**Product**
A leak-monitoring hood for subsea valve trees. It sits on the tree's protection frame, catches escaping gas or oil, and sends up a beacon that reports the well by satellite.

**Who needs it**
The well-integrity team of an offshore operator with suspended wells. No vessel is on site, and the wells offer no power or data link.

**Goals**
- 12 hoods a year
- Catch leaks over at least 10 m² in plan
- Respond to gas and to oil, with no more than 100 ml trapped, within 7 days
- 10 years between visits to the sensing unit; 20 years for the hood
- Sensing unit exchanged on the seabed by one ROV; at most 20 kg in water

**Limits**
- Within 4.5 × 4.5 m on deck, 2.0 m high, grips included
- At most 1.25 t in air
- 800 m of seawater; beacon IP68

**Handling loads**
- Four-point crane lift, 8 kN upward at each point; lowered at 0.5 m/s
- ROV handling to ISO 13628-8: 2.2 kN where it holds on to the hood, 500 N on anything it takes off

**Host frame** (datum: where the tube axes meet on the well axis)
- Four 323.9 mm tubes on the diagonals, falling outward at 14°; each may lie 10 mm off sideways
- Four 246 mm guide posts at 1,829 mm radius (API 17D), tops 276 mm below datum
- Central can, 950 mm diameter, top 124 mm above datum
- Flat deck, 2.84 m square, top 661 mm below datum
- No welding or drilling on the frame

**Cost**
Aim: €55,000 a hood, ex works.

**Maker**
An offshore fabrication yard with a machine shop, plate, tube and plastics work, and a paint hall. Foundries, forges, moulders, rubber, electronics and coating suppliers are within reach.

# The design

**What the brief means in numbers**

Ten square metres is a square of 3.16 m. At 1.07 t the hood weighs 10.5 kN in air and about 1,070 × 9.81 × 0.87 = 9.1 kN in water. If it rocks on two of four supports, each carries about 4.5 kN. At 800 m the beacon sees 1,025 × 9.81 × 800 = 8.0 MPa. An ROV pulling 500 N sideways on a cover grip 285 mm off centre twists the sensing unit with 142 N m.

**Ten years without spending the battery**

A powered gas sensor is the obvious choice. At only 50 mW it needs 0.05 × 87,600 = 4,400 Wh in ten years; a pack of two D cells holds 7.2 × 13 = 94 Wh. So the leak itself must do the work. It attacks a small plastic prop, the prop lets go of a buoyant beacon, and only the beacon has a battery. Asleep at 12 µA it uses 1.05 Ah of 13 Ah.

**A roof with two slopes**

A single 55° pyramid over 10 m² rises (1,581 − 375) × tan 55° = 1.72 m. With a 0.18 m skirt and 0.13 m of top plate and cover it is over 2.0 m high. A single 21° roof rises only 0.46 m and strikes the host's can. I combine them: a 21° roof out to a 3.36 m square skirt, and a 55° octagonal peak with room for the sensing unit.

Inside the peak a 12° funnel leads gas and oil to a 180 mm throat. A 280 mm bell on the sensing unit hangs 23 mm above it. The open gap means the unit needs no fit with the weldment, and lets air out at launch through eight half-round vents, 100 mm wide, at the top of the peak. Eight drain pipes flood and empty the room above the funnel. Their mouths hang 60 mm down, so gas on the funnel runs past them.

**Painted steel, because of the price**

Stainless plate would need less protection, but costs several times as much per kilogram, and the shell is most of the mass. The shell is therefore 5 mm S355, laser cut, folded or rolled, welded gas-tight and painted. Eight 10.5 kg anodes protect it: 84 kg × 2,000 Ah/kg × 0.8 gives 0.77 A for 20 years. At twelve hoods a year, flat blanks and brake folds need no dedicated tools.

**Sitting on someone else's tubes**

Clamps need ROV bolting and accurate tubes. Four U-shaped saddles need neither: they centre the hood, stop it turning and carry it. Each has a 30 mm HDPE liner with 15 mm of room a side. An oval in the crown clears the guide post by 17 mm all round when centred. A 40 mm stainless pin under each tube stops the hood lifting off, after about 31 mm of free rise. A key and half a turn lock the pin. The pins travel down in a rack on the peak.

**Lift points and rails**

Each eye is 15 mm plate with a 45 mm hole: 8,000/(15 × 45) = 12 MPa in bearing on a pin that fills it. The rails are 33.7 × 3.2 mm tube, bent. For the lower one, taken as simply supported, 2,200 × 910/4 over a section modulus of 2,140 mm³ gives 234 MPa, below S355's 355 MPa. Ribs under the roof carry its legs.

**A sensing unit that an ROV can change**

Bolts would need a torque tool, so the unit drops in and turns 60°. Three milled acetal blocks hook under three stainless seat segments. Tapered ribs centre it from 20 mm aside. Rubber cords in the blocks give a click and then run free; I estimate 18 N m to turn the unit and 4 N m for its cover, both to be tested.

The silo is PVC pipe, 336 mm outside. In water it weighs about 2 kg; a 4 mm steel one would weigh about 9 kg, nearly half the allowance.

A spun stainless cowl covers the lifting handle and turns off by 30°. An M8 bolt in the folded handle stands beside a lug of the seat and bars the unit's turn. It takes 142,500/195 = 731 N. Bending over the 10 mm between the middles of slot and lug governs: 7,310/26.5 = 276 MPa at the thread root, and titanium grade 2 yields at 275 MPa. The bolt must be thicker or of a stronger alloy.

**The latch and its prop**

Two titanium jaws hold the beacon's link, and a two-part rod props their tails apart: acrylic for gas, polystyrene for oil. Beacon pull and springs both try to open the jaws. Per jaw, (21 × 10.8 + 5.6 × 28 + 7.9 × 28)/22 gives about 28 N on the prop, or 1.1 MPa on its 5.8 mm tip. If either segment fails, both jaws swing 8.6° and clear the link's head.

The turned acetal chamber holds about 50 ml before it spills, which covers the whole prop. Harmless gas could collect there and keep oil away, so a felt wick hangs 10 mm below the spill edge.

**A beacon that floats upright**

Two turned foam rings, 250 mm across, give 42 N of net uplift, with 25 mm of room all round in the silo. A 15 mm stainless keel keeps the beacon upright. The case is titanium tube with two O-rings at each end. The antenna stands in a PPS radome, starting 17 mm above the float with no metal beside it. An electrode against the case senses that the beacon has left the water.

**Bought parts and leads**

Bought: satellite modem, antenna, lithium pack with pulse capacitors, relief valve, seals, anodes and fasteners. The hood has no cable or hose. Nine short leads join the beacon's parts to one board; the case lead has a service loop, so the end cap can be wired outside the tube.

**Building and servicing**

Saddles go on a jig, then roof panels, then the finished peak with its funnel. Eyes, rails and ribs follow, then a leak test and paint. Liners and seat go in after painting. The beacon is lowered into its silo, the jaws are pinned round its link, and the prop is pushed up from below. At sea the ROV removes the cowl, raises the handle, turns the unit and lifts it out.

**Check against the brief**

- *12 a year:* not shown until the yard's hours are worked out; the only shaped tool is the cowl's mandrel.
- *10 m²:* met, about 10.1 m²: 11.3 m² inside the skirt, less the saddles outside their liners, where gas escapes.
- *100 ml, gas and oil, 7 days:* not shown for gas; to be tested for oil. The chamber takes about 50 ml. Acrylic's response to well gas is the largest open question: handbooks call it resistant to methane, so a compound that well gas does attack must be found for the same space.
- *10 years for the unit:* charge is sufficient, as 1.05 Ah asleep and 3% a year of self-discharge leave 8 of 13 Ah; latch and antifouling to be tested.
- *20 years for the hood:* to be tested by potential survey; the hood's current demand is still to be set against the anodes' 0.77 A.
- *800 m, IP68:* to be tested. The case sees about 60 MPa at its flats. The plastic radome sees about 37 MPa at the groove for the lid's ring and is the part to watch; its port holes and creep are yet to be calculated.
- *4.5 × 4.5 × 2.0 m:* met, about 3.9 × 3.9 × 1.76 m.
- *1.25 t:* met, 1.07 t by estimate.
- *Crane lift, 8 kN a point:* to be tested. Eye stress is low; the welds are to be proof-loaded.
- *Lowering at 0.5 m/s:* to be tested. I estimate up to 4.6 kN of lift from trapped air, against roughly 9 kN of weight in water.
- *ROV loads:* missed at the latch bolt, which must be thicker or stronger; the rest is to be tested. The grips are 19 mm bar, to the standard; rails and cowl are to be proof-loaded, the upper rails first, as they run about 1.2 m free between eye and peak.
- *Exchange by one ROV, 20 kg in water:* to be tested. The unit is about 15 kg by estimate and is to be weighed, also without its beacon's 4.3 kg of lift.
- *Host frame:* missed at the guide posts: the hood can shift 15 × √2 = 21 mm, but the ovals clear 17 mm and must grow. 15 mm a side covers tubes 10 mm off, and the funnel clears the can by 15 mm with the hood at the end of its play. Nothing is welded or drilled.
- *€55,000:* not costed; quotes are needed. Painted S355 and flat-cut parts serve it.

A trade-off I accept: the liners gather the hood from only 37 mm aside, so an ROV must steer the landing. Two hazards stay open. The handle can fold with the unit well short of locked; it needs a stop that blocks it, and until then the pilot must turn the unit to its stop first. No anode reaches the unit, so its 316 handle and keel and its 304 springs may pit; they need an anode or another metal. The beacon's pull opens the jaws even if a spring breaks.

design.py (build123d, millimetres) builds the pieces and their assembly, and ends with product, the parts list, where each made piece names the folder of its shop programs. Its other words: bodies: what moves as one, the first standing still; joins: how the copies of a body hold; joints: a tree, each at 0 in the pose drawn; after: joints that move first; holds_by: the pair that keeps a setting, or hand, or load; stops: copies that meet at the end of a range; springs: their two ends; cables: drawn only; order: each copy with the way it comes from, and how far; show: about six seconds of the product at work; comes_out: pulls right out; bends: pressed aside as the other moves; yearly: how many are made in a year; spec: the ratings, loads, sizes and flows of such a product; turn: leaves its place by turning; drives: what moves each axis. Part 1 of 3:

FILE: design.py
from math import asin, atan2, cos, degrees, radians, sin, sqrt, tan

from build123d import *


def sind(angle):
    return sin(radians(angle))


def cosd(angle):
    return cos(radians(angle))


def tand(angle):
    return tan(radians(angle))


def atan2d(y, x):
    return degrees(atan2(y, x))


# ---------------------------------------------------------------- hood: z from the skirt's lower edge, r from the well axis
HOVER = 5290
PLATE = 5  # shell plate
GAP = 0.05  # root gap of the welds
SIDES = (0, 90, 180, 270)
DIAGONALS = (45, 135, 225, 315)

EAVE, EAVE_Z = 1650, 180  # inside corner of roof and skirt
ROOF_SLOPE, SKIRT_SLOPE, FOLD_R = 21, 80, 10
ROOF_LIP = 15  # roof inside the peak's foot

TOP_Z, TOP_T, TOP_FLAT = 1460, 12, 383  # top plate: upper face, thickness, half width
PEAK_SLOPE, PEAK_TOP = 55, 375  # inner face of the octagonal peak, and its half width at the top
PEAK_Z = TOP_Z - TOP_T - GAP - PLATE * cosd(PEAK_SLOPE)
VENT_D = 100
OCTANT = 22.5

TUBE_SLOPE = 14  # of the saddles, and of the canopy tubes that they land on
SADDLE_R, SADDLE_Z = 212, 750  # outside radius; height of its axis over the well
SADDLE_LAP = 45  # inside the peak
SADDLE_END, SADDLE_RAKE, CHEEK_DEPTH, CHEEK_TIP_R = 1365, 47, 275, 15
CHEEK_BACK, WALL_Z = 2075, 175  # the walls are cut away to clear the canopy's roof
OVAL_D = 280  # over each guide post
PIN_HOLE, PIN_HOLE_AT = 46, (1385, -195)
SLEEVE_D, SLEEVE_WALL, SLEEVE_L, SLEEVE_SIDES = 88.9, 8, 40, (-1, 1, -1, 1)  # round the pin hole in one cheek of each saddle
POST_R = 1829  # API 17D guide post radius

RAIL_D, RAIL_WALL, RAIL_BEND_R, RAIL_VENT = 33.7, 3.2, 70, 6
RAIL_OFF, RAIL_ROOT_Z, RAIL_RISE = 175, 1375, 10  # upper rail: off the peak, root height, slope of its short leg
LOW_RAIL_W, LOW_RAIL_DROP, LOW_RAIL_LAP = 910, 167, 150
EYE_T, EYE_H, EYE_HOLE, EYE_AT = 15, 175, 45, (1185, 474)

RIB_SNIPE, RIB_L, RIB_H, RIB_T = 20, 560, 80, 6  # under the roof: knees that carry the lower rails' legs
RIB_X = (LOW_RAIL_W - RAIL_D - RIB_T) / 2 - GAP
EYE_RIB_T, EYE_RIB_SPAN, EYE_RIB_TIP = 8, (1620, 830), 25  # inside, in line with each lifting eye
FUNNEL_Z, FUNNEL_SLOPE, FUNNEL_T, FUNNEL_BEND_R, FUNNEL_HOLE = 1010, 12, 3, 4, 90  # clears the landed canopy's can
THROAT_D, THROAT_T = 220, 6
DRAIN_D, DRAIN_WALL, DRAIN_L, DRAIN_LAND = 114.3, 3.6, 60, 20  # they flood and empty the peak; gas on the funnel runs past their mouths
LINER_T, LINER_W, LINER_LEG, LINER_AT, LINER_SINK = 30, 60, 140, 530, 5  # 15 a side on 323.9 mm pipe
LINER_SCREWS, LINER_THREAD = (-60, 0, 60), 5
ANODE, ANODE_STRAP = (500, 125, 72), (620, 40, 6)
ANODE_AT, ANODE_DOWN = (760, 260), 370  # four under the roof, and four in the peak above the funnel
PIN_D, PIN_HEAD, PIN_NOSE = 40, 130, 50  # retaining pin
PIN_COLLAR, PIN_GRIP_Z = (60, 6), -110  # the collar stops it, with room behind the grip for an ROV's fingers
KEY_D, KEY_L, KEY_R, KEY_Z, KEYWAY = 10, 50, 32, 16, (18, 35)  # the key goes in upward, and half a turn locks it behind the plate
GRIP_D, GRIP_L, GRIP_OFF = 19, 150, 20  # ROV handle bar to ISO 13628-8; off centre, so that its weight keeps the key down
HOLDER_T, HOLDER_HOLE, HOLDER_OFF, HOLDER_SPAN = 8, 42, 115, 300
RACK_X, RACK_DOWN = (-280, -150, 150, 280), 800  # the pins are parked nose down on the back of the peak, in the ROV's sight and reach

ROOF_BASE = EAVE_Z + EAVE * tand(ROOF_SLOPE) + PLATE / cosd(ROOF_SLOPE) + GAP  # what stands on the roof, carried on to the axis
PEAK_APEX = PEAK_Z + PEAK_TOP * tand(PEAK_SLOPE)  # the peak's inner faces, carried on to the axis
PEAK_SKIN = PEAK_APEX + (PLATE + GAP) / cosd(PEAK_SLOPE)  # what stands on the peak, likewise
RAIL_APEX = PEAK_SKIN + RAIL_OFF / cosd(PEAK_SLOPE)
CHEEK_SIDE = SADDLE_R + GAP


def meet(z1, slope1, z2, slope2):
    """(r, z) where two lines cross that fall outward from the heights z1 and z2 on the axis."""
    r = (z1 - z2) / (tand(slope1) - tand(slope2))
    return r, z1 - r * tand(slope1)


FOOT_R = meet(PEAK_APEX, PEAK_SLOPE, ROOF_BASE, ROOF_SLOPE)[0]
HIP_SLOPE = degrees(atan2(tand(ROOF_SLOPE), sqrt(2)))
HIP_R = meet(PEAK_APEX, PEAK_SLOPE, ROOF_BASE - CHEEK_SIDE * tand(HIP_SLOPE), HIP_SLOPE)[0]  # where peak, roof and saddle meet
SADDLE_ROOT = meet(PEAK_APEX, PEAK_SLOPE, SADDLE_Z, TUBE_SLOPE)
SADDLE_ENTRY = PEAK_SLOPE - TUBE_SLOPE
FOLD = SKIRT_SLOPE - ROOF_SLOPE
SETBACK = FOLD_R * tand(FOLD / 2)
SKIRT_L = EAVE_Z / sind(SKIRT_SLOPE)
FUNNEL_RIM = meet(PEAK_APEX - GAP / cosd(PEAK_SLOPE), PEAK_SLOPE, FUNNEL_Z + FUNNEL_T / cosd(FUNNEL_SLOPE), FUNNEL_SLOPE)[0] - FUNNEL_T * sind(FUNNEL_SLOPE)
FUNNEL_FOLD = 2 * degrees(asin(sind(OCTANT) * sind(FUNNEL_SLOPE)))
THROAT_Z = FUNNEL_Z - FUNNEL_HOLE * tand(FUNNEL_SLOPE) + FUNNEL_T * cosd(FUNNEL_SLOPE) + GAP
DRAIN_AT = FUNNEL_RIM / cosd(FUNNEL_SLOPE) - DRAIN_LAND - DRAIN_D / 2  # down a facet from the apex

# ---------------------------------------------------------------- cowl
COWL_D, COWL_TOP_D, COWL_H, COWL_T, COWL_MOUTH, COWL_EDGE_R = 480, 336, 115, 3, 316, 6
COWL_HOLE, COWL_HOLE_Z = 25, 85  # for a transport pin that is pulled before launch
COWL_SLOPE = degrees(atan2(COWL_H, (COWL_D - COWL_TOP_D) / 2))
COWL_RING_T, COWL_TURN, COWL_LIFT = 6, 30, 300  # bayonet
COWL_GRIP_AT, LUG_X, LUG_T, LUG_FOOT_Z, LUG_NOSE = (285, 80), 62, 6, 12, 20  # the ROV's bar on its back, to ISO 13628-8, with 70 of room all round
APERTURE = COWL_D + 8

# ---------------------------------------------------------------- module: z from the underside of its flange
GASKET_T, SEAT_T, SEAT_D, SEAT_HALF, SEAT_SCREW_R, SEAT_SCREWS, SEAT_LUG_R = 2, 12, 560, 51, 262, (-40, 0, 40), 190
SEAT_Z = TOP_Z - TOP_T - GASKET_T
FLANGE_T, FLANGE_BORE = 8, 292
SILO_D, SILO_WALL, SILO_H, SILO_SCREWS = 336, 18, 315, 6  # 25 clear all round the float
SILO_STRAY = 5  # the pipe's raw wall may lie 4 off its radius: nothing fits on it, and all keeps this far from it
FLOOR_T, FLOOD_D, FLOOD_R = 15, 50, 122  # the flood holes lie under the gap round the float, and let silt through
SILO_SCREW_R = (SILO_D - SILO_WALL) / 2
RIB_W, GUIDE_RIBS, GUIDE_R = 15, (0, 120, 240), SEAT_LUG_R - 3  # they centre it in the seat's lugs from 20 aside; their lands are milled after welding
GUIDE_RIB = ((GUIDE_R, -2), (GUIDE_R, -90), (SILO_D / 2 + 2, -200))
RESTS, REST_R, REST_D, REST_TIP, REST_PEG, REST_PLAY = 6, 95, 16, 5, (10, 12), 1  # points under the keel's rim, so that the beacon can't lean on its latch
BLOCKS, MODULE_TURN, MODULE_LIFT, PLAY, WINDOW_PLAY = (90, 210, 330), 60, 520, 1, 1  # bayonet blocks
BLOCK_BACK, BLOCK_WING, BLOCK_L, BLOCK_NOSE, BLOCK_DEPTH, BLOCK_SCREW = SILO_D / 2 + SILO_STRAY, 198, 90, 44, 45, (184, 34)
BLOCK_LEAD, HEAD_LEAD, LEAD_SLOPE = 15, 6, 30  # tapers all round its foot and its head
HOOK_R, SEAT_NECK_R, COWL_NECK_R, LIP_R, LIP_T = 216, 204, 212, 222, 8
LIP_Z = FLANGE_T + COWL_RING_T + 3  # four coats of paint take 1.4 of the 3
BLOCK_HEAD = LIP_Z + LIP_T
DETENT_D, DETENT_SQUEEZE = 8, 0.2  # rubber cords, captive in the blocks: the bayonets' detents
SEAT_DETENT, COWL_DETENT = (SEAT_NECK_R + 1.6, 3.5, 40), (COWL_NECK_R + 1.5, -3.5, 20)  # radius that it stands out to, angle, length
DETENT_RAMP, DETENT_RELIEF = (1.5, 5.5), 2  # so many degrees from its notch, the track falls away from a cord by so much
FINS, FIN_T, FIN_R, FIN_H, FIN_LEAD = (30, 150, 270), 6, (190, 206), 73, (14, 30)  # they centre the cowl before it meets the blocks
HANDLE_R, HANDLE_END, PIVOT_D, PIVOT_L, BOSS_D, BOSS_L, STAND_T, STAND_W = 173, 15, 12, 20, 30, 16, 8, 60  # the hoop leaves room for a socket on the latch bolt
HANDLE_Z = BLOCK_HEAD + GRIP_D / 2
HANDLE_REST, LEDGE_R = 14, 166  # it rests aslant on ledges of the cowl's guides, its crown 60 above the flange for the ROV's fingers
BOSS_X = HANDLE_R + PIVOT_L / 2
LATCH_R, LATCH_D, LATCH_L, LATCH_PLAY = 195, 8, 70, 7  # a bolt in the folded handle stands beside a lug of the seat and bars the module's turn
LATCH_ANGLE = BLOCKS[0] - MODULE_TURN + degrees(asin((BLOCK_L / 2 - LATCH_PLAY - LATCH_D / 2) / LATCH_R))  # this lug presses the handle down, and the bolt on the end of its slot
TAB_T, TAB_W, TAB_END_R, LATCH_SLOT = 8, 24, 8, (10, 7)  # the slot's width, and how far the bolt swings in it
TAB_Z = 56  # its upper face: low on the handle's side, so that the bolt's head clears the cowl

# ---------------------------------------------------------------- reaction chamber: z from its top
CHAMBER_H, CHAMBER_D, CHAMBER_SPIGOT, CHAMBER_FLANGE, CHAMBER_SCREW_R = 92, 88, 70, (124, 12), 53
CHAMBER_PROUD, CHAMBER_CROWN, CHAMBER_ROOF = 15, (32, 8), 15  # it stands above the floor and bears the beacon on a narrow land, so that silt and growth find no close gap
SLOT, SLOT_R = (58, 20), 8  # the jaws' room: about 50 ml of gas or oil cover the trigger
MOUTH_D, MOUTH_SLOPE, MOUTH_LAND, MOUTH_T, MOUTH_BORE, MOUTH_SCREW_R = 280, 15, 92, 6, 60, 38  # a bell that overhangs the throat by 50 all round
LINK_D, LINK_NECK, LINK_HEAD_Z, LINK_RAKE, LINK_L, LINK_THREAD = 16, 8, -26, 15, 33, 15
LINK_SEAL, LINK_LAND, LINK_ROOM = (22, 3), (16.4, 3), 25  # lip seal, short guide, and the room from which a cone leads the head up into it
JAW_PIVOT, JAW_PIN, JAW_T, JAW_HUB, JAW_FACE, JAW_TOP, JAW_TAIL = (17, -54), (6, 70), 14, 10, 10, (22, -18.5), (27, -112)
JAW_PLAY, JAW_KNURL, JAW_BORE, JAW_CHAMFER = (0.6, 0.8), 10, 6.2, 0.5  # to the link's neck and head; knurled length of a pin
SPRING_Z, SPRING_D, SPRING_WIRE, SPRING_COILS, SPRING_FREE, SPRING_SEAT = -82, 7.5, 0.7, 8, 21, 22.5  # one behind each jaw's tail
PLUG_D, PLUG_L = 10, 10  # each spring goes in from outside, behind a screw plug on PTFE tape
SPRING_L = CHAMBER_D / 2 - PLUG_L - SPRING_SEAT
TRIGGER_Z, TRIGGER_D, TRIGGER_L, TRIGGER_TIP, TRIGGER_SPIGOT = -76, 10, 12, (5.8, 2.5), (4, 4)  # each of its two segments
CHAMBER_VENT, SPILL_Z = 8, TRIGGER_Z - TRIGGER_D / 2 - 5  # two notches in its foot: the leak spills only when the whole trigger lies in it
WICK_W, WICK_T, WICK_AT, WICK_DIP, WICK_SQUEEZE = 18, 5, 2, 10, 0.4  # it hangs below the spill edge: under a pocket of harmless gas, oil still climbs to its segment
WICK_DROP = TRIGGER_Z - SPILL_Z + WICK_DIP - WICK_W / 2
JAW_GROOVE, JAW_LEAD = 6, (15, 38)  # the trigger cams the jaws shut on these ramps, whose ends stand out below the chamber
JAW_WALL = SLOT[0] / 2 - SLOT_R + sqrt(SLOT_R**2 - (JAW_T / 2 - SLOT[1] / 2 + SLOT_R) ** 2)
JAW_ARM = Vector(JAW_TOP) - Vector(JAW_PIVOT)
JAW_OPEN = round(degrees(asin((JAW_WALL - JAW_PIVOT[0]) / JAW_ARM.length) - atan2(JAW_ARM.X, JAW_ARM.Y)), 1)  # until its back meets the slot's end

# ---------------------------------------------------------------- beacon: z from the underside of its end cap
CASE_D, CASE_WALL, CASE_L, CASE_SEAT, CAP_T, SPIGOT_L = 60, 6, 290, 51, 6, 30  # the seats clean up in tube whose wall is 0.75 off
CASE_STEP, CASE_STEP_L = 52.6, 11  # wider than the O-rings, which pass the screw holes untouched
SEAL_BORE, SEAL_CORD, SEAL_W, SEALS, CASE_SCREW_AT, CASE_SCREWS, CASE_SCREW_SINK = 46, 3, 4, (18, 25), 7, (30, 150, 270), 0.3
RADOME_Z = CAP_T + CASE_L
RADOME_H, RADOME_SHOULDER, TOWER_D, RADOME_ROOM = 89, 42, 36, (24, 84)  # the antenna stands in the tower, above the float and all metal
PORT_Z, PORT_FACE, PORT_D, INNER_SEAT = 28, 27.5, 22, (8, 13.5)  # two opposite ports: for the electrode, and for the relief valve
ELECTRODE_D, ELECTRODE_T, STEM_D, STEM_L, STEM_RING = 20, 8, 12, 10, (9, 2)
VALVE_HEAD, VALVE_THREAD, VALVE_RING, VALVE_GROOVE = (18, 6), (10, 12), (12, 1.5), (11.6, 15.6, 1.15)  # its face seal, and the groove's diameters and depth
FLOAT_D, FLOAT_H, FLOAT_BORE, FLOAT_EDGE_R, FLOAT_RECESS, FLOAT_Z = 250, 155, 61.5, 6, (96, 25), 18
SCUPPER_D, SCUPPERS = 12, (30, 150, 270)  # they empty the recess at the surface
PEG_D, PEG_L, PEG_DEPTH, PEG_AT = 12, 38, 20, (85, 300)  # on the float's top: radius and angle
KEEL_D, KEEL_T, KEEL_BORE, KEEL_THREAD = 200, 15, 62, 12  # ballast: the beacon floats upright, its antenna clear of the water
TIE_R, TIE_HOLE, TIE_POCKET, TIE_L, TIE_WASHER = 78, 7, (30, 15), 318, (22, 2)
COLLAR_D, COLLAR_W, COLLAR_PLAY, CASE_FLATS = 180, 8, 0.3, 56  # two half rings lie in flats of the case, shut in by the float; the tie rods pass through them and key both together
LID_D, LID_CROWN, LID_RISE, LID_T, LID_BORE = FLOAT_D, 70, 8, 5, TOWER_D + 0.3  # it keeps silt out of the float's recess, and stays on the beacon
LID_VENT, LID_VENT_R, LID_RING, LID_GROOVE = 8, 40, (32, 2.5), (5.3, 3.2)  # it snaps over an O-ring on the tower: the groove's height and width
PACK_D, PACK_L, PACK_PLAY, PAD_D, PAD_T, PAD_SQUEEZE = 35, 124, 0.3, 24, 8, 2.5
PULSE_CELLS, PULSE_Y = (30, 15, 28), -9.5  # the pack's two capacitors stand side by side on its top, behind the chassis' spine
CHASSIS_D, CHASSIS_T, SPINE_T, CHASSIS_SCREW_R, ANTENNA_Z = 46, 4, 3, 17.5, 79
PACK_Z = CAP_T + SPIGOT_L + PAD_T - PAD_SQUEEZE
CHASSIS_Z = RADOME_Z - SPIGOT_L  # its upper face
BAY = CHASSIS_Z - PACK_Z - PACK_L  # down to the face that the pack bears on
BOARD, BOARD_T, BOARD_Y, BOARD_HOLES = (38, 82), 1.6, 5, [(x, y) for x in (-15, 15) for y in (-37, 37)]
SOCKETS = {"battery": (5, -35), "case": (-5, -35), "modem": (6, 27), "electrode": (-10, 27), "antenna": (3, 36), "radio": (-4, 36), "reed": (13.5, 13)}  # on the board
MODEM, MODEM_Y, MODEM_HOLES = (29.6, 31.5, 8.1), -5, ((-12, -13), (12, 13))
ANTENNA = (18.5, 33)
REED_D, REED_L, REED_R, REED_ANGLE, REED_Z = 4, 19, 9.4, 135, 58  # in the foot of the tower, below the antenna: a magnet laid on the lid starts the deck test

# ---------------------------------------------------------------- the customer's tree and frame: z from the seabed
CONDUCTOR_D, HOUSING = 762, ((830, 1040), (900, 1150), (930, 1660))  # wellhead housing: diameter, from height
BASE_Z, BASE_H, BASE_HALF, BASE_W, BASE_HUB = 1660, 295, 1630, 290, 1000
OUTRIGGER_W, OUTRIGGER_SLOPE = 250, 32
LEG_SLOPE, LEG_FOOT_R = 58.5, 5075
LEG_TUBES = ((324, 2615, 4230), (290, 1190, 2700), (250, 0, 1300))  # diameter, from and to along the leg
FRAME_RAIL_D, FRAME_RAIL_Z, BRACE_D, BRACE_Z, BRACE_MEET = 273, 3320, 260, 2660, 400
STRUT_D, STRUT_Z, STRUT_FOOT = 245, 3440, (2400, 2000)
POST_D, POST_Z, POST_TOP = 240, 1410, 4290
CANOPY_D, CANOPY_Z, ELBOW_R = LEG_TUBES[0][0], 4566, 600  # top tubes: 323.9 mm pipe; height of their axes over the well
CAN_D, CAN_Z, CAN_TOP, CAN_SKIRT_D, CAN_SKIRT_Z = 950, 4250, 4690, 1560, 3925
CANOPY_HALF, CANOPY_ROOF_Z, CANOPY_NOTCH = 1420, 3880, (400, 460)
GUIDE_CONE_D, GUIDE_CONE_H, GUIDE_CONE_Z = 560, 235, 3480
DECK_Z, DECK_T, DECK_HALF, DECK_WING, DECK_BEAM = 2490, 25, 1400, (1800, 570), (160, 235)
BLOCK, BLOCK_TOP = 540, 3860
PANEL_Y, PANEL_H, PANEL_FOOT, PANEL_HEAD, PANEL_COLUMNS = -1420, 590, 740, 610, (-410, -220, 220, 410)
ACTUATORS = (  # x, z, diameter; y of the bonnet, the body's two ends and the stem's end
    (0, 3650, 320, -270, -470, -1230, -1525), (0, 3270, 320, -270, -470, -1230, -1525), (-520, 3300, 210, -240, -400, -900, -1115),
    (0, 3420, 220, 270, 480, 1030, 1195), (0, 3045, 220, 270, 480, 1030, 1195))
LEG_FOOT_Z = LEG_TUBES[2][0] / 2 * cosd(LEG_SLOPE)
LANDING = HOVER + SADDLE_Z - CANOPY_Z + (SADDLE_R - PLATE - LINER_T - CANOPY_D / 2) / cosd(TUBE_SLOPE)  # until the liners lie on the tubes


# ================================================================ helpers
def polar(r, angle, z=0):
    return Vector(r * cosd(angle), r * sind(angle), z)


def mirrored(points):
    """An outline from its half on the side of +x."""
    return [*points, *[(-x, y) for x, y in reversed(points)]]


def outline(points, plane=Plane.XY):
    with BuildSketch(plane) as sketch:
        Polygon(*points, align=None)
    return sketch.sketch


def rod(a, b, d, mode=Mode.ADD):
    """A round bar, or hole, from a to b."""
    a, b = Vector(a), Vector(b)
    with Locations(Plane(a, z_dir=b - a)):
        Cylinder(d / 2, (b - a).length, align=BASE, mode=mode)


def block(low, high, mode=Mode.ADD):
    with Locations(low):
        Box(*(Vector(high) - Vector(low)), align=Align.MIN, mode=mode)


def turned(profile, mode=Mode.ADD):
    """A profile of (r, z) revolved about z."""
    revolve(outline(profile, Plane.XZ), Axis.Z, mode=mode)


def countersunk(d, sink=0):
    """A clearance hole at each location, for an ISO 10642 head that lies sink below the face."""
    CounterSinkHole(CLEAR[d] / 2, SUNK_HEAD * d / 2 + sink, counter_sink_angle=90)


def drilled(at, way, d, depth):
    """A blind hole of that depth, and the drill's point beyond it."""
    hole = outline([(0, 0), (d / 2, 0), (d / 2, depth), (0, depth + d / 2 / tand(59))], Plane.XZ)
    revolve(Plane(at, z_dir=way) * hole, Axis(at, way), mode=Mode.SUBTRACT)


def blind(at, way, thread, depth):
    """A blind tapped hole: the thread to depth, and its tap drill three pitches further."""
    drilled(at, way, TAP_DRILL[thread], depth + 3 * PITCH[thread])
    rod(at, Vector(at) + Vector(way) * depth, thread, Mode.SUBTRACT)


def sector(r, start, end):
    """A slice of a disc, between two angles less than 180 degrees apart."""
    with BuildSketch() as piece:
        with BuildLine():
            Polyline(polar(r, start), (0, 0), polar(r, end))
            CenterArc((0, 0), r, start, end - start)
        make_face()
    return piece.sketch


def front_slope(r, z, slope):
    """A plane on the hood's front: x across, y up the slope, z outward."""
    return Plane((0, -r, z), x_dir=(1, 0, 0), z_dir=(0, -sind(slope), cosd(slope)))


PITCH = {3: 0.5, 4: 0.7, 5: 0.8, 6: 1, 8: 1.25, 10: 1.5}
TAP_DRILL = {3: 2.5, 4: 3.3, 5: 4.2, 6: 5, 8: 6.8, 10: 8.5}
CLEAR = {3: 3.4, 4: 4.5, 5: 5.5, 6: 6.6, 8: 9}
SUNK_HEAD = 2.24  # ISO 10642 head, in diameters
BASE = (Align.CENTER, Align.CENTER, Align.MIN)
ROOF_PLANE = front_slope(EAVE, EAVE_Z, ROOF_SLOPE)
SKIRT_PLANE = front_slope(EAVE, EAVE_Z, SKIRT_SLOPE)
PEAK_PLANE = front_slope(PEAK_TOP, PEAK_Z, PEAK_SLOPE)
FUNNEL_PLANE = front_slope(0, 0, FUNNEL_SLOPE)
SADDLE_PLANE = Plane((SADDLE_ROOT[0], 0, SADDLE_ROOT[1]), x_dir=(cosd(TUBE_SLOPE), 0, -sind(TUBE_SLOPE)), z_dir=(sind(TUBE_SLOPE), 0, cosd(TUBE_SLOPE)))


# ================================================================ hood
def panel_half(r):
    """Half the width of a roof panel between two saddles, r from the axis."""
    return r - CHEEK_SIDE * sqrt(2)


def roof_outline():
    hip = (HIP_R + CHEEK_SIDE) / sqrt(2) - ROOF_LIP
    plan = [(panel_half(r), r) for r in (EAVE - SETBACK * cosd(ROOF_SLOPE), hip)] + [((FOOT_R - ROOF_LIP) * tand(OCTANT), FOOT_R - ROOF_LIP)]
    return [(x, (EAVE - r) / cosd(ROOF_SLOPE)) for x, r in plan]


def skirt_outline():
    return [(panel_half(EAVE + down * cosd(SKIRT_SLOPE)), -down) for down in (SKIRT_L, SETBACK)]


def make_roof_panel():
    with BuildPart() as bend:  # the room inside the fold, from cheek to cheek
        with BuildSketch(Plane((0, SETBACK, -FOLD_R), x_dir=(0, 0, 1), z_dir=(1, 0, 0))):
            add(sector(FOLD_R, 0, FOLD))
        extrude(amount=EAVE, both=True)
        plan = outline(mirrored([(panel_half(r), -r) for r in (EAVE + FOLD_R, EAVE - 2 * FOLD_R)]))
        extrude(ROOF_PLANE.location.inverse() * plan, TOP_Z, both=True, mode=Mode.INTERSECT)
    with BuildPart() as panel:
        extrude(outline(mirrored(roof_outline())), PLATE, dir=(0, 0, 1))
        thicken(bend.faces().filter_by(GeomType.CYLINDER)[0], PLATE)
        skirt = Plane.XY.rotated((FOLD, 0, 0))
        extrude(outline(mirrored(skirt_outline()), skirt), PLATE, dir=skirt.z_dir)
    return panel.part


def down_peak(r):
    return -(r - PEAK_TOP) / cosd(PEAK_SLOPE)


PEAK_EDGE = [(r * tand(OCTANT) - GAP / 2, down_peak(r)) for r in (FOOT_R, PEAK_TOP)]


def make_side_plate():
    with BuildPart() as plate:
        with BuildSketch():
            Polygon(*mirrored(PEAK_EDGE), align=None)
            Circle(VENT_D / 2, mode=Mode.SUBTRACT)
        extrude(amount=PLATE)
    return plate.part


def make_corner_plate():
    arch = down_peak(SADDLE_ROOT[0])
    with BuildPart() as plate:
        with BuildSketch():
            Polygon(*mirrored([(CHEEK_SIDE, arch), (CHEEK_SIDE, down_peak(HIP_R)), *PEAK_EDGE]), align=None)
            with Locations((0, arch)):
                Ellipse(CHEEK_SIDE, CHEEK_SIDE / sind(SADDLE_ENTRY), mode=Mode.SUBTRACT)
            Circle(VENT_D / 2, mode=Mode.SUBTRACT)
        extrude(amount=PLATE)
    return plate.part


def on_saddle(r, z):
    """A point of the hood's diagonal section, along the saddle's axis and above it."""
    p = SADDLE_PLANE.to_local_coords(Vector(r, 0, z))
    return p.X, p.Z


def saddle_ends(height):
    """Where the saddle begins and ends, so high above its axis."""
    return -SADDLE_LAP - height / tand(SADDLE_ENTRY), SADDLE_END - height / tand(SADDLE_RAKE)


def keyhole(d):
    """A hole for a retaining pin, with the way for its key upward."""
    with BuildSketch() as hole:
        Circle(d / 2)
        Rectangle(*KEYWAY, align=(Align.CENTER, Align.MIN))
    return hole.sketch


def cheek_sketch():
    inner = (PEAK_APEX - WALL_Z) / tand(PEAK_SLOPE) - SADDLE_LAP * sind(SADDLE_ENTRY) / sind(PEAK_SLOPE)
    back = on_saddle(CHEEK_BACK, WALL_Z)
    heel = (back[0] + (back[1] + CHEEK_DEPTH) * tand(TUBE_SLOPE), -CHEEK_DEPTH)
    with BuildSketch() as cheek:
        Polygon((-SADDLE_LAP, 0), on_saddle(inner, WALL_Z), back, heel, (saddle_ends(-CHEEK_DEPTH)[1], -CHEEK_DEPTH), (SADDLE_END, 0), align=None)
        fillet(cheek.vertices().filter_by(lambda v: v.Y < -1), CHEEK_TIP_R)
        with Locations(PIN_HOLE_AT):
            add(keyhole(PIN_HOLE), mode=Mode.SUBTRACT)
    return cheek.sketch


def liner_holes(r):
    """Each liner screw: its point r from the saddle's axis, and its way outward."""
    ways = [Vector(0, sind(angle), cosd(angle)) for angle in LINER_SCREWS]
    return [(Vector(LINER_AT, 0, 0) + way * r, way) for way in ways]


def make_saddle():
    inside = SADDLE_R - PLATE
    with BuildPart() as tunnel:  # the room under the crown, whose wall is the plate's inner face
        Cylinder(inside, 4 * SADDLE_END, rotation=(0, 90, 0))
        low, high = saddle_ends(0), saddle_ends(SADDLE_R)
        extrude(outline([(low[0], 0), (low[1], 0), (high[1], SADDLE_R), (high[0], SADDLE_R)], Plane.XZ), SADDLE_R, both=True, mode=Mode.INTERSECT)
    post = Solid.make_cylinder(OVAL_D / 2, TOP_Z, Plane((POST_R, 0, 0)))
    crown = tunnel.faces().filter_by(GeomType.CYLINDER)[0] - SADDLE_PLANE.location.inverse() * post
    with BuildPart() as saddle:
        thicken(crown, PLATE)
        for side in (-1, 1):
            extrude(Plane.XZ.offset(-side * inside) * cheek_sketch(), PLATE, dir=(0, side, 0))
        for at, way in liner_holes(SADDLE_R + 1):  # tapped
            rod(at, at - way * 2 * PLATE, LINER_THREAD, Mode.SUBTRACT)
    return saddle.part


SEAT_HOLES = [polar(SEAT_SCREW_R, lock + angle) for lock in BLOCKS for angle in SEAT_SCREWS]


def make_top_plate():
    with BuildPart() as plate:
        with BuildSketch():
            RegularPolygon(TOP_FLAT, 8, major_radius=False, rotation=OCTANT)
            Circle(APERTURE / 2, mode=Mode.SUBTRACT)
        extrude(amount=TOP_T)
        with Locations([at + (0, 0, TOP_T) for at in SEAT_HOLES]):
            countersunk(8)
    return plate.part


def make_lifting_eye():
    rail = RAIL_APEX - (RAIL_D / 2 + GAP) / cosd(PEAK_SLOPE)
    corners = [meet(side, PEAK_SLOPE, ROOF_BASE + high, ROOF_SLOPE) for side, high in ((PEAK_SKIN, 0), (rail, 0), (rail, EYE_H), (PEAK_SKIN, EYE_H))]
    with BuildPart() as eye:
        with BuildSketch():
            Polygon(*[(r - EYE_AT[0], z - EYE_AT[1]) for r, z in corners], align=None)
            Circle(EYE_HOLE / 2, mode=Mode.SUBTRACT)
        extrude(amount=EYE_T)
    return eye.part


RAIL_ROOT = Vector((PEAK_SKIN - RAIL_ROOT_Z) / tand(PEAK_SLOPE), RAIL_ROOT_Z)
RAIL_KNEE = Vector(meet(RAIL_APEX, PEAK_SLOPE, RAIL_ROOT_Z - RAIL_ROOT.X * tand(RAIL_RISE), -RAIL_RISE)) - RAIL_ROOT
RAIL_FOOT = Vector(meet(RAIL_APEX, PEAK_SLOPE, ROOF_BASE, ROOF_SLOPE)) - RAIL_ROOT
RAIL_STOCK = 26  # beyond each mitre
RAIL_PATH = [polar(-RAIL_STOCK, RAIL_RISE), RAIL_KNEE, RAIL_FOOT + polar(RAIL_STOCK, -PEAK_SLOPE)]
RAIL_VENTS = [RAIL_KNEE + polar(140, -PEAK_SLOPE), RAIL_FOOT - polar(120, -PEAK_SLOPE)]
LOW_RAIL_PATH = [Vector(x * LOW_RAIL_W / 2, y) for x, y in ((-1, LOW_RAIL_LAP), (-1, -LOW_RAIL_DROP), (1, -LOW_RAIL_DROP), (1, LOW_RAIL_LAP))]


def bent_tube(path):
    with BuildPart() as tube:
        with BuildLine() as line:
            FilletPolyline(*path, radius=RAIL_BEND_R)
        with BuildSketch(Plane(path[0], z_dir=path[1] - path[0])):
            Circle(RAIL_D / 2)
            Circle(RAIL_D / 2 - RAIL_WALL, mode=Mode.SUBTRACT)
        sweep(path=line.line)
    return tube.part


def make_upper_rail():
    with BuildPart() as rail:
        add(bent_tube(RAIL_PATH))
        for end, slope in ((Vector(), PEAK_SLOPE), (RAIL_FOOT, ROOF_SLOPE)):  # mitres
            split(bisect_by=Plane(end, z_dir=polar(1, 90 - slope)), keep=Keep.TOP)
        with Locations(RAIL_VENTS):  # flood holes
            Hole(RAIL_VENT / 2)
    return rail.part


def make_lower_rail():
    with BuildPart() as rail:
        add(bent_tube(LOW_RAIL_PATH))
    return rail.part


def make_roof_rib():
    with BuildPart() as rib:
        extrude(outline([(RIB_SNIPE, 0), (RIB_L, 0), (RIB_L - RIB_H / 2, RIB_H), (-RIB_H / tand(FOLD), RIB_H), polar(RIB_SNIPE, 180 - FOLD)]), RIB_T, dir=(0, 0, 1))
    return rib.part


def make_eye_rib():
    roof, peak = ROOF_BASE - (PLATE + GAP) / cosd(ROOF_SLOPE) - GAP, PEAK_APEX - GAP / cosd(PEAK_SLOPE)
    lip = FOOT_R - 1.5 * ROOF_LIP
    back = [Vector(r, apex - r * tand(slope)) for r, apex, slope in
            ((EYE_RIB_SPAN[0], roof, ROOF_SLOPE), (lip, roof, ROOF_SLOPE), (lip, peak, PEAK_SLOPE), (EYE_RIB_SPAN[1], peak, PEAK_SLOPE))]
    knee = Vector(meet(peak - 1.5 * RIB_H / cosd(PEAK_SLOPE), PEAK_SLOPE, roof - 1.5 * RIB_H / cosd(ROOF_SLOPE), ROOF_SLOPE))
    edge = [back[-1] - polar(EYE_RIB_TIP, 90 - PEAK_SLOPE), knee, back[0] - polar(EYE_RIB_TIP, 90 - ROOF_SLOPE)]
    with BuildPart() as rib:
        with BuildSketch():
            Polygon(*[corner - Vector(EYE_AT) for corner in back + edge], align=None)
        extrude(amount=EYE_RIB_T, dir=(0, 0, 1))
    return rib.part


FACET_HALF = degrees(atan2(tand(OCTANT) * cosd(FUNNEL_SLOPE), 1))  # half a facet's angle, in its own plane
FUNNEL_SETBACK = FUNNEL_BEND_R * tand(FUNNEL_FOLD / 2)


def facet_outline(left, right):
    """A facet of the funnel below its apex; its sides stand back from the ridges by left and right."""
    near, far = (r / cosd(FUNNEL_SLOPE) for r in (FUNNEL_HOLE, FUNNEL_RIM))
    return [(side * (down * tand(FACET_HALF) - back / cosd(FACET_HALF)), -down) for side, back, down in
            ((-1, left, near), (-1, left, far), (1, right, far), (1, right, near))]


DRAIN_BORE = DRAIN_D - 2 * DRAIN_WALL


def make_funnel_half():
    with BuildPart() as half:
        for k in range(4):
            plane = Plane(Rot(0, 0, 2 * OCTANT * k) * FUNNEL_PLANE.location)
            facet = facet_outline(FUNNEL_SETBACK if k else GAP / 2, FUNNEL_SETBACK if k < 3 else GAP / 2)
            with BuildSketch(plane):
                Polygon(*facet, align=None)
                with Locations((0, -DRAIN_AT)):
                    Circle(DRAIN_BORE / 2, mode=Mode.SUBTRACT)
            extrude(amount=FUNNEL_T, dir=plane.z_dir)
            if k < 3:  # the fold to the next facet
                far, near = (plane.from_local_coords(p) for p in facet[2:])
                edge = Face(Wire.make_polygon([near, far, far + plane.z_dir * FUNNEL_T, near + plane.z_dir * FUNNEL_T]))
                revolve(edge, Axis(far - plane.z_dir * FUNNEL_BEND_R, near - far), FUNNEL_FOLD)
    return half.part


def make_ring(d, bore, height):
    with BuildPart() as ring:
        Cylinder(d / 2, height, align=BASE)
        Hole(bore / 2)
    return ring.part


def make_throat():
    return make_ring(THROAT_D, 2 * FUNNEL_HOLE, THROAT_T)


def make_drain_pipe():
    return make_ring(DRAIN_D, DRAIN_BORE, DRAIN_L)


def make_pin_sleeve():
    return make_ring(SLEEVE_D, SLEEVE_D - 2 * SLEEVE_WALL, SLEEVE_L)


def make_saddle_liner():
    outer = SADDLE_R - PLATE
    inner = outer - LINER_T
    sink = SUNK_HEAD * LINER_THREAD / 2 + 2 * LINER_SINK
    with BuildPart() as liner:
        with BuildSketch():
            with BuildLine():
                for r in (inner, outer):
                    CenterArc((0, 0), r, 0, 180)
                for side in (-1, 1):  # legs, with a lead-in for the tube
                    Polyline([(side * x, y) for x, y in ((inner, 0), (inner, 60 - LINER_LEG), (outer - 8, -LINER_LEG), (outer, -LINER_LEG), (outer, 0))])
            make_face()
        extrude(amount=LINER_W)
        for angle in LINER_SCREWS:
            seat = polar(inner + LINER_SINK, 90 + angle, LINER_W / 2)
            with Locations(Plane(seat, z_dir=polar(1, 90 + angle))):
                Cylinder(CLEAR[LINER_THREAD] / 2, LINER_T, align=BASE, mode=Mode.SUBTRACT)
                with Locations((0, 0, -2 * LINER_SINK)):
                    Cone(sink, 0, sink, align=BASE, mode=Mode.SUBTRACT)
    return liner.part


def make_anode():
    length, width, height = ANODE
    with BuildPart() as anode:
        with BuildSketch(Plane.XY.offset(1)):
            RectangleRounded(length, width, 15)
        extrude(amount=height, taper=10)
        Box(*ANODE_STRAP, align=BASE, mode=Mode.SUBTRACT)
    return anode.part


def make_anode_strap():
    with BuildPart() as strap:
        Box(*ANODE_STRAP, align=BASE)
    return strap.part


def make_pin_holder():
    with BuildPart() as holder:
        with BuildSketch():
            Polygon(*mirrored([(55, 0), (34, HOLDER_OFF + KEYWAY[1] + 15)]), align=None)
            fillet([v for v in vertices() if v.Y > 0], 20)
            with Locations((0, HOLDER_OFF)):
                add(keyhole(HOLDER_HOLE), mode=Mode.SUBTRACT)
        extrude(amount=HOLDER_T)
    return holder.part


PIN_TIP = 2 * SADDLE_R + PIN_NOSE  # from the collar
PIN_OUTSIDE = [(PIN_D / 4, PIN_TIP), (PIN_D / 2, PIN_TIP - 30), (PIN_D / 2, 2 - PIN_HEAD), (PIN_D / 2 - 2, -PIN_HEAD)]
KEY_HOLE = KEY_D - 0.03  # reamed for a press fit


def groove(z, width, root, outside):
    """An O-ring groove about z."""
    turned([(root / 2, z - width / 2), (outside, z - width / 2), (outside, z + width / 2), (root / 2, z + width / 2)], Mode.SUBTRACT)


def make_retaining_pin():
    with BuildPart() as pin:
        turned([(0, PIN_TIP), *PIN_OUTSIDE, (0, -PIN_HEAD)])
        rod((0, -PIN_D, PIN_GRIP_Z), (0, PIN_D, PIN_GRIP_Z), GRIP_D + 0.2, Mode.SUBTRACT)
        rod((0, -PIN_D, KEY_Z), (0, PIN_D, KEY_Z), KEY_HOLE, Mode.SUBTRACT)
    return pin.part


def make_pin_collar():
    with BuildPart() as collar:
        Cylinder(PIN_COLLAR[0] / 2, PIN_COLLAR[1], align=BASE)
        Hole(PIN_D / 2 + 0.1)
    return collar.part


def make_pin_grip():
    with BuildPart() as grip:
        Cylinder(GRIP_D / 2, GRIP_L)
    return grip.part


# ================================================================ seat, module and cowl
def detent_track(detent, bore, end):
    """The notch that a cord drops into, and behind a short bump the relief in which it runs free as far as the angle end."""
    crest, angle, _ = detent
    top, foot = (angle + (along if end > angle else -along) for along in DETENT_RAMP)
    with BuildSketch() as track:
        add(sector(bore + DETENT_RELIEF, *sorted((foot, end))))
        add(outline([(0, 0), polar(bore, top), polar(bore + DETENT_RELIEF, foot)]))
        with Locations(polar(crest - DETENT_D, angle)):
            Circle(DETENT_D)
    return track.sketch


def make_seat_segment():
    bore = SEAT_NECK_R + PLAY
    with BuildPart() as seat:
        with BuildSketch():
            add(sector(SEAT_D / 2, -SEAT_HALF, SEAT_HALF))
            Circle(SEAT_LUG_R, mode=Mode.SUBTRACT)
            with BuildSketch(mode=Mode.SUBTRACT):  # the blocks' track; the lug that is left stops them at both ends
                add(sector(bore, 0, MODULE_TURN))
                for angle in (0, MODULE_TURN - 120):
                    Rectangle(2 * bore, BLOCK_L, rotation=angle)
                Circle(bore, mode=Mode.INTERSECT)
            add(detent_track(SEAT_DETENT, bore, MODULE_TURN), mode=Mode.SUBTRACT)
            with Locations([polar(SEAT_SCREW_R, angle) for angle in SEAT_SCREWS]):  # M8
                Circle(4, mode=Mode.SUBTRACT)
        extrude(amount=SEAT_T)
    return seat.part


def make_seat_gasket():
    with BuildPart() as gasket:
        with BuildSketch():
            add(sector(SEAT_D / 2, -SEAT_HALF, SEAT_HALF))
            Circle(APERTURE / 2, mode=Mode.SUBTRACT)
            with Locations([polar(SEAT_SCREW_R, angle) for angle in SEAT_SCREWS]):
                Circle(CLEAR[8] / 2, mode=Mode.SUBTRACT)
        extrude(amount=GASKET_T)
    return gasket.part


BLOCK_SCREWS = [(BLOCK_SCREW[0], side * BLOCK_SCREW[1]) for side in (-1, 1)]
SILO_HOLES = [polar(SILO_SCREW_R, 360 / SILO_SCREWS * k) for k in range(SILO_SCREWS)]


def make_module_flange():
    with BuildPart() as flange:
        with BuildSketch():
            Circle(COWL_D / 2)
            Circle(FLANGE_BORE / 2, mode=Mode.SUBTRACT)
            with Locations([Rot(0, 0, angle) for angle in BLOCKS]):
                with Locations(((BLOCK_BACK + LIP_R) / 2, 0)):  # windows for the blocks' heads
                    Rectangle(LIP_R - BLOCK_BACK + 2 * WINDOW_PLAY, BLOCK_NOSE + 2 * WINDOW_PLAY, mode=Mode.SUBTRACT)
                with Locations(BLOCK_SCREWS):
                    Circle(CLEAR[8] / 2, mode=Mode.SUBTRACT)
            with Locations(polar(LATCH_R, LATCH_ANGLE) + (0, LATCH_SLOT[1] / 2)):  # for the latch bolt
                SlotCenterToCenter(LATCH_SLOT[1], LATCH_SLOT[0], rotation=90, mode=Mode.SUBTRACT)
        extrude(amount=FLANGE_T)
        with Locations([at + (0, 0, FLANGE_T) for at in SILO_HOLES]):
            countersunk(6)
    return flange.part


BLOCK_GROOVES = ((COWL_NECK_R, 0, LIP_Z), (SEAT_NECK_R, -SEAT_T - PLAY, 0))  # radius, from and to
BLOCK_CORNER_R, BLOCK_THREAD = 6, 23
DETENT_HOLES = [(polar(crest - DETENT_D / 2, angle, BLOCK_HEAD), length) for crest, angle, length in (SEAT_DETENT, COWL_DETENT)]


def block_plan(nose):
    """A block seen from above: its wings, and its nose out to that radius."""
    with BuildSketch() as plan:
        with Locations((BLOCK_BACK, 0)):
            Rectangle(BLOCK_WING - BLOCK_BACK, BLOCK_L, align=(Align.MIN, Align.CENTER))
            Rectangle(nose, BLOCK_NOSE, align=(Align.MIN, Align.CENTER))
        Circle(nose, mode=Mode.INTERSECT)
        fillet([v for v in plan.vertices() if abs(v.X - BLOCK_WING) < 0.1 and abs(v.Y) < BLOCK_NOSE], BLOCK_CORNER_R)
    return plan.sketch


def head_plan():
    with BuildSketch() as plan:
        with Locations((BLOCK_BACK, 0)):
            Rectangle(LIP_R, BLOCK_NOSE, align=(Align.MIN, Align.CENTER))
        Circle(LIP_R, mode=Mode.INTERSECT)
    return plan.sketch


def make_bayonet_block():
    with BuildPart() as lug:
        extrude(block_plan(HOOK_R), BLOCK_DEPTH - BLOCK_LEAD, dir=(0, 0, -1))
        extrude(lug.faces().sort_by(Axis.Z)[0], BLOCK_LEAD, taper=LEAD_SLOPE)
        extrude(head_plan(), BLOCK_HEAD - HEAD_LEAD, dir=(0, 0, 1))
        extrude(lug.faces().sort_by(Axis.Z)[-1], HEAD_LEAD, taper=LEAD_SLOPE)
        for r, low, high in BLOCK_GROOVES:
            turned([(r, low), (COWL_D / 2, low), (COWL_D / 2, high), (r, high)], Mode.SUBTRACT)
        for x, y in BLOCK_SCREWS:
            blind((x, y, 0), (0, 0, -1), 8, BLOCK_THREAD)
        for at, length in DETENT_HOLES:  # the grooves open them by less than the cord's width
            rod(at, at - (0, 0, length), DETENT_D - DETENT_SQUEEZE, Mode.SUBTRACT)
    return lug.part


def make_pivot_stand():
    height = HANDLE_Z - FLANGE_T
    with BuildPart() as stand:
        with BuildSketch():
            Polygon(*mirrored([(STAND_W / 2, -height), (BOSS_D / 2 + 4, -BOSS_D / 4)]), align=None)
            Circle(BOSS_D / 2 + GAP / 2, mode=Mode.SUBTRACT)
        extrude(amount=STAND_T)
    return stand.part


BOSS_OUTSIDE = [(BOSS_D / 2 - 1, BOSS_L), (BOSS_D / 2, BOSS_L - 1), (BOSS_D / 2, 0)]


def make_pivot_boss():
    with BuildPart() as boss:
        turned([(5, BOSS_L), *BOSS_OUTSIDE, (5, 0)])  # M10
    return boss.part


def make_handle():
    with BuildPart() as handle:
        with BuildLine() as line:
            Line((HANDLE_R, -HANDLE_END), (HANDLE_R, 0))
            CenterArc((0, 0), HANDLE_R, 0, 180)
            Line((-HANDLE_R, 0), (-HANDLE_R, -HANDLE_END))
        with BuildSketch(Plane((HANDLE_R, -HANDLE_END, 0), z_dir=(0, 1, 0))):
            Circle(GRIP_D / 2)
        sweep(path=line.line)
        rod((-2 * HANDLE_R, 0, 0), (2 * HANDLE_R, 0, 0), PIVOT_D + 0.2, Mode.SUBTRACT)
    return handle.part


def handle_z(angle):
    """The height of the resting handle's centre line, at that angle round the module."""
    return HANDLE_Z + HANDLE_R * sind(HANDLE_REST) * sind(atan2d(sind(angle), cosd(angle) * cosd(HANDLE_REST)))


LEDGE_Z = handle_z(FINS[0] - degrees(FIN_T / 2 / HANDLE_R)) - GRIP_D / 2 / cos(asin(sind(HANDLE_REST) * cosd(FINS[0])))
HANDLE_OVER = round(180 - HANDLE_REST - degrees(asin((LEDGE_Z + GRIP_D / 2 - HANDLE_Z) / HANDLE_R)), 2)  # until it lies on the far ledge


def make_latch_tab():
    """It lies level on the slanting handle, and its upper edge follows the bar."""
    with BuildPart() as bar, Locations(LATCH.inverse() * HANDLE):
        Torus(HANDLE_R, GRIP_D / 2 + GAP)
    seam = section(bar.part, Plane.XY)
    with BuildPart() as tab:
        with BuildSketch():
            Polygon((HANDLE_R - LATCH_R, -TAB_W / 2), (0, -TAB_END_R), (0, TAB_END_R), (HANDLE_R - LATCH_R, TAB_W / 2), align=None)
            Circle(TAB_END_R)
            add(seam, mode=Mode.SUBTRACT)
            Circle(LATCH_D / 2, mode=Mode.SUBTRACT)  # M8
        extrude(amount=TAB_T)
    return tab.part


def make_cowl_guide():
    back, face = FIN_R
    ledge = LEDGE_Z - FLANGE_T - GAP
    with BuildPart() as fin:
        with BuildSketch():
            Polygon((LEDGE_R, 0), (face, 0), (face, FIN_H - FIN_LEAD[1]), (face - FIN_LEAD[0], FIN_H), (back, FIN_H), (back, ledge), (LEDGE_R, ledge), align=None)
        extrude(amount=FIN_T)
    return fin.part


def make_guide_rib(edge=GUIDE_RIB):
    """It stands on the silo's wall, with its free edge along points (r, z)."""
    with BuildPart() as rib:
        extrude(outline([(SILO_D / 2, edge[0][1]), *edge, (SILO_D / 2, edge[-1][1])]), RIB_W, dir=(0, 0, 1))
    return rib.part


SILO_THREAD = 20


def make_silo():
    with BuildPart() as silo:
        with BuildSketch():
            Circle(SILO_D / 2)
            Circle(SILO_D / 2 - SILO_WALL, mode=Mode.SUBTRACT)
        extrude(amount=SILO_H)
        for at in SILO_HOLES:
            blind(at, (0, 0, 1), 6, SILO_THREAD)
            blind(at + (0, 0, SILO_H), (0, 0, -1), 6, SILO_THREAD)
    return silo.part


CHAMBER_HOLES = [polar(CHAMBER_SCREW_R, angle) for angle in DIAGONALS]
MOUTH_HOLES = [polar(MOUTH_SCREW_R, angle) for angle in DIAGONALS]
REST_HOLES = [polar(REST_R, 360 / RESTS * k) for k in range(RESTS)]

def make_silo_floor():
    with BuildPart() as floor:
        with BuildSketch():
            Circle(SILO_D / 2)
            Circle(CHAMBER_SPIGOT / 2 + 0.1, mode=Mode.SUBTRACT)
            with PolarLocations(FLOOD_R, SILO_SCREWS, 180 / SILO_SCREWS):
                Circle(FLOOD_D / 2, mode=Mode.SUBTRACT)
            with Locations(SILO_HOLES):
                Circle(CLEAR[6] / 2, mode=Mode.SUBTRACT)
            with Locations(CHAMBER_HOLES):  # M6
                Circle(3, mode=Mode.SUBTRACT)
            with Locations(REST_HOLES):
                Circle(REST_PEG[0] / 2, mode=Mode.SUBTRACT)
        extrude(amount=FLOOR_T)
    return floor.part


REST_H = CHAMBER_PROUD + FLOAT_Z - KEEL_T - REST_PLAY
REST_CONE = [(REST_TIP / 2, REST_H), (REST_D / 2, REST_H / 3), (REST_D / 2, 0)]
REST_SHANK = [(REST_PEG[0] / 2 - 0.05, 0), (REST_PEG[0] / 2 - 0.05, 0.5 - REST_PEG[1]), (REST_PEG[0] / 2 - 0.55, -REST_PEG[1])]  # room for the cement


def make_keel_rest():
    with BuildPart() as rest:
        turned([(0, REST_H), *REST_CONE, *REST_SHANK, (0, -REST_PEG[1])])
    return rest.part


CHAMBER_SEAT = -CHAMBER_PROUD - FLOOR_T
CHAMBER_NECK = CHAMBER_SEAT - CHAMBER_FLANGE[1]
CHAMBER_TOP = [(CHAMBER_CROWN[0] / 2, 0), (CHAMBER_SPIGOT / 2, -CHAMBER_CROWN[1]), (CHAMBER_SPIGOT / 2, CHAMBER_SEAT), (CHAMBER_FLANGE[0] / 2, CHAMBER_SEAT),
               (CHAMBER_FLANGE[0] / 2, CHAMBER_NECK)]
CHAMBER_BODY = [(CHAMBER_D / 2, CHAMBER_NECK), (CHAMBER_D / 2, -CHAMBER_H)]
SEAL_SEAT = [(LINK_SEAL[0] / 2 + 0.5, 0), (LINK_SEAL[0] / 2, -0.5), (LINK_SEAL[0] / 2, -LINK_SEAL[1] - 0.4), (LINK_LAND[0] / 2, -LINK_SEAL[1] - 0.4)]
LAND_Z = SEAL_SEAT[-1][1] - LINK_LAND[1]
LINK_CONE = [(LINK_ROOM / 2, -CHAMBER_ROOF), (LINK_LAND[0] / 2, LAND_Z)]
MOUTH_THREAD, KNOCK_OUT, PIN_LEAD = 12, 4, (8, 5)
JAW_PIN_HOLES, JAW_PIN_DEPTH = [Vector(side * JAW_PIVOT[0], 42, JAW_PIVOT[1]) for side in (-1, 1)], 78


def make_chamber():
    with BuildPart() as chamber:
        turned([*CHAMBER_TOP, *CHAMBER_BODY, (LINK_ROOM / 2, -CHAMBER_H), *LINK_CONE, *reversed(SEAL_SEAT)])
        with BuildSketch(Plane.XY.offset(-CHAMBER_H)):
            RectangleRounded(*SLOT, SLOT_R)
        extrude(amount=CHAMBER_H - CHAMBER_ROOF, mode=Mode.SUBTRACT)
        for at in JAW_PIN_HOLES:  # reamed for a press fit, with a lead-in, and a hole behind to knock the pin out
            drilled(at, (0, -1, 0), *PIN_LEAD)
            drilled(at, (0, -1, 0), JAW_PIN[0] - 0.3, JAW_PIN_DEPTH)
            rod(at, at - (0, JAW_PIN_DEPTH - 0.5, 0), JAW_PIN[0] - 0.05, Mode.SUBTRACT)
            rod(at, at - (0, CHAMBER_D, 0), KNOCK_OUT, Mode.SUBTRACT)
        block((-CHAMBER_VENT / 2, -CHAMBER_D, -CHAMBER_H), (CHAMBER_VENT / 2, CHAMBER_D, SPILL_Z), Mode.SUBTRACT)
        rod((-CHAMBER_D, 0, SPRING_Z), (CHAMBER_D, 0, SPRING_Z), PLUG_D, Mode.SUBTRACT)  # M10
        with Locations(CHAMBER_HOLES):
            Hole(CLEAR[6] / 2)
        for at in MOUTH_HOLES:
            blind(at - (0, 0, CHAMBER_H), (0, 0, 1), 4, MOUTH_THREAD)
    return chamber.part


MOUTH_DROP = (MOUTH_D - MOUTH_LAND) / 2 * tand(MOUTH_SLOPE)
MOUTH_OUTSIDE = [(MOUTH_LAND / 2, 0), (MOUTH_D / 2, MOUTH_DROP), (MOUTH_D / 2, MOUTH_DROP + MOUTH_T)]
MOUTH_INSIDE = [(MOUTH_D / 2 - 3, MOUTH_DROP + MOUTH_T), (MOUTH_LAND / 2, MOUTH_T), (MOUTH_BORE / 2 + 2, MOUTH_T), (MOUTH_BORE / 2, MOUTH_T - 2), (MOUTH_BORE / 2, 0)]


def make_mouth_ring():
    with BuildPart() as ring:
        turned(MOUTH_OUTSIDE + MOUTH_INSIDE)
        with Locations([at + (0, 0, MOUTH_T) for at in MOUTH_HOLES]):
            countersunk(4)
    return ring.part


def jaw_sketch():
    """The jaw on the side of +x, about its pivot. The beacon's pull and the spring both open it."""
    tip = LINK_NECK / 2 + JAW_PLAY[0]
    hook = [(x, LINK_HEAD_Z + JAW_PLAY[1] - (x - LINK_NECK / 2) * tand(LINK_RAKE)) for x in (tip, JAW_FACE)]
    lead = [(JAW_FACE, JAW_TAIL[1] + JAW_LEAD[1]), (JAW_FACE + JAW_LEAD[0], JAW_TAIL[1])]
    corners = [(tip, JAW_TOP[1]), *hook, *lead, JAW_TAIL, (JAW_PIVOT[0] + JAW_HUB * 0.75, JAW_PIVOT[1]), JAW_TOP]
    with BuildSketch() as jaw:
        Polygon(*[Vector(p) - Vector(JAW_PIVOT) for p in corners], align=None)
        fillet(jaw.vertices().sort_by_distance(Vector(hook[1]) - Vector(JAW_PIVOT))[0], 2.5)
    return jaw.sketch


JAW_WIDTH = SLOT[1] - 0.4
SPRING_POCKET = Vector(SPRING_SEAT, SPRING_Z) - Vector(JAW_PIVOT)  # its floor
GROOVE_END = Vector(TRIGGER_L, TRIGGER_Z) - Vector(JAW_PIVOT)


def make_jaw():
    with BuildPart() as jaw:
        extrude(jaw_sketch(), JAW_T / 2, both=True)
        Cylinder(JAW_HUB / 2, JAW_WIDTH)
        with Locations(Pos(0, 0, JAW_WIDTH / 2), Pos(0, 0, -JAW_WIDTH / 2) * Rot(180, 0, 0)):
            CounterSinkHole(JAW_BORE / 2, JAW_BORE / 2 + JAW_CHAMFER, counter_sink_angle=90)
        rod(SPRING_POCKET, SPRING_POCKET + (SPRING_L, 0, 0), SPRING_D + 0.5, Mode.SUBTRACT)
        with BuildSketch(Plane.YZ.offset(GROOVE_END.X)):
            SlotCenterPoint((GROOVE_END.Y - TRIGGER_L, 0), (GROOVE_END.Y, 0), JAW_GROOVE)
        extrude(amount=JAW_FACE - TRIGGER_L - 1, mode=Mode.SUBTRACT)
    return jaw.part


def make_jaw_pin():
    """Ground bar, knurled at its outer end. Its plain ends seal their holes."""
    return make_bar(JAW_PIN[0], 0, JAW_PIN[1])


def make_jaw_spring():
    with BuildPart() as spring:
        Cylinder(SPRING_D / 2, SPRING_L, align=BASE)
        Hole(SPRING_D / 2 - SPRING_WIRE)
    return spring.part


TRIGGER_OUTSIDE = [(TRIGGER_TIP[0] / 2 - 0.4, TRIGGER_L), (TRIGGER_TIP[0] / 2, TRIGGER_L - 0.4), (TRIGGER_TIP[0] / 2, TRIGGER_L - TRIGGER_TIP[1]),
                   (TRIGGER_D / 2, TRIGGER_L - TRIGGER_TIP[1]), (TRIGGER_D / 2, 0)]
PEG_R = TRIGGER_SPIGOT[0] / 2 - 0.03  # room for the cement
TRIGGER_PEG = [(PEG_R, 0), (PEG_R, 0.4 - TRIGGER_SPIGOT[1]), (PEG_R - 0.4, -TRIGGER_SPIGOT[1])]


def make_gas_trigger():
    with BuildPart() as trigger:
        turned([(0, TRIGGER_L), *TRIGGER_OUTSIDE, *TRIGGER_PEG, (0, -TRIGGER_SPIGOT[1])])
    return trigger.part


def make_oil_trigger():
    radius, depth = TRIGGER_SPIGOT[0] / 2, TRIGGER_SPIGOT[1] + 1
    with BuildPart() as trigger:
        turned([(0, TRIGGER_L), *TRIGGER_OUTSIDE, (radius, 0), (radius, depth), (0, depth + radius / tand(59))])
    return trigger.part


def make_oil_wick():
    with BuildPart() as wick:
        with BuildSketch():
            SlotCenterToCenter(WICK_DROP, WICK_W, rotation=90)
            with Locations((0, WICK_DROP / 2)):
                Circle((TRIGGER_D - WICK_SQUEEZE) / 2, mode=Mode.SUBTRACT)
        extrude(amount=WICK_T)
    return wick.part


def cowl_mandrel():
    """The cowl's inner face, from the mouth to the rim, in the plane of (r, z)."""
    rim = COWL_D / 2 - COWL_T / sind(COWL_SLOPE)
    top = COWL_H - COWL_T
    with BuildLine() as line:
        FilletPolyline((COWL_MOUTH / 2, top), (rim - (top - GAP) / tand(COWL_SLOPE), top), (rim, GAP), radius=COWL_EDGE_R)
    return line.line


COWL_HOLES = [(Vector(0, side * (COWL_D / 2 - COWL_HOLE_Z / tand(COWL_SLOPE)), COWL_HOLE_Z), Vector(0, -side * sind(COWL_SLOPE), -cosd(COWL_SLOPE))) for side in (-1, 1)]


def make_cowl():
    with BuildPart() as cowl:
        with BuildSketch(Plane.XZ):
            with BuildLine():
                add(cowl_mandrel())
                offset(amount=COWL_T, side=Side.LEFT, kind=Kind.INTERSECTION)
            make_face()
        revolve(axis=Axis.Z)
        for at, way in COWL_HOLES:
            rod(at - way * 5, at + way * 10, COWL_HOLE, Mode.SUBTRACT)
    return cowl.part


def make_cowl_lug():
    """About the bar. Its foot lies along the cowl's flank."""
    y, z = COWL_GRIP_AT
    middle = (LUG_FOOT_Z + z + LUG_NOSE) / 2
    r = COWL_D / 2 - middle / tand(COWL_SLOPE) + 2 * GAP
    flank = sqrt(r**2 - LUG_X**2)
    foot = [(flank - (height - middle) * r / flank / tand(COWL_SLOPE) - y, height - z) for height in (z + LUG_NOSE, LUG_FOOT_Z)]
    with BuildPart() as lug:
        with BuildSketch():
            Polygon(*foot, (LUG_NOSE, -LUG_NOSE), (LUG_NOSE, LUG_NOSE), align=None)
            fillet([v for v in vertices() if v.X > 0], LUG_NOSE - 2)
            Circle(GRIP_D / 2 + 0.2, mode=Mode.SUBTRACT)
        extrude(amount=LUG_T)
    return lug.part


def make_cowl_grip():
    return make_pin_grip()


NOTCH_PLAY = 5  # round a block's head
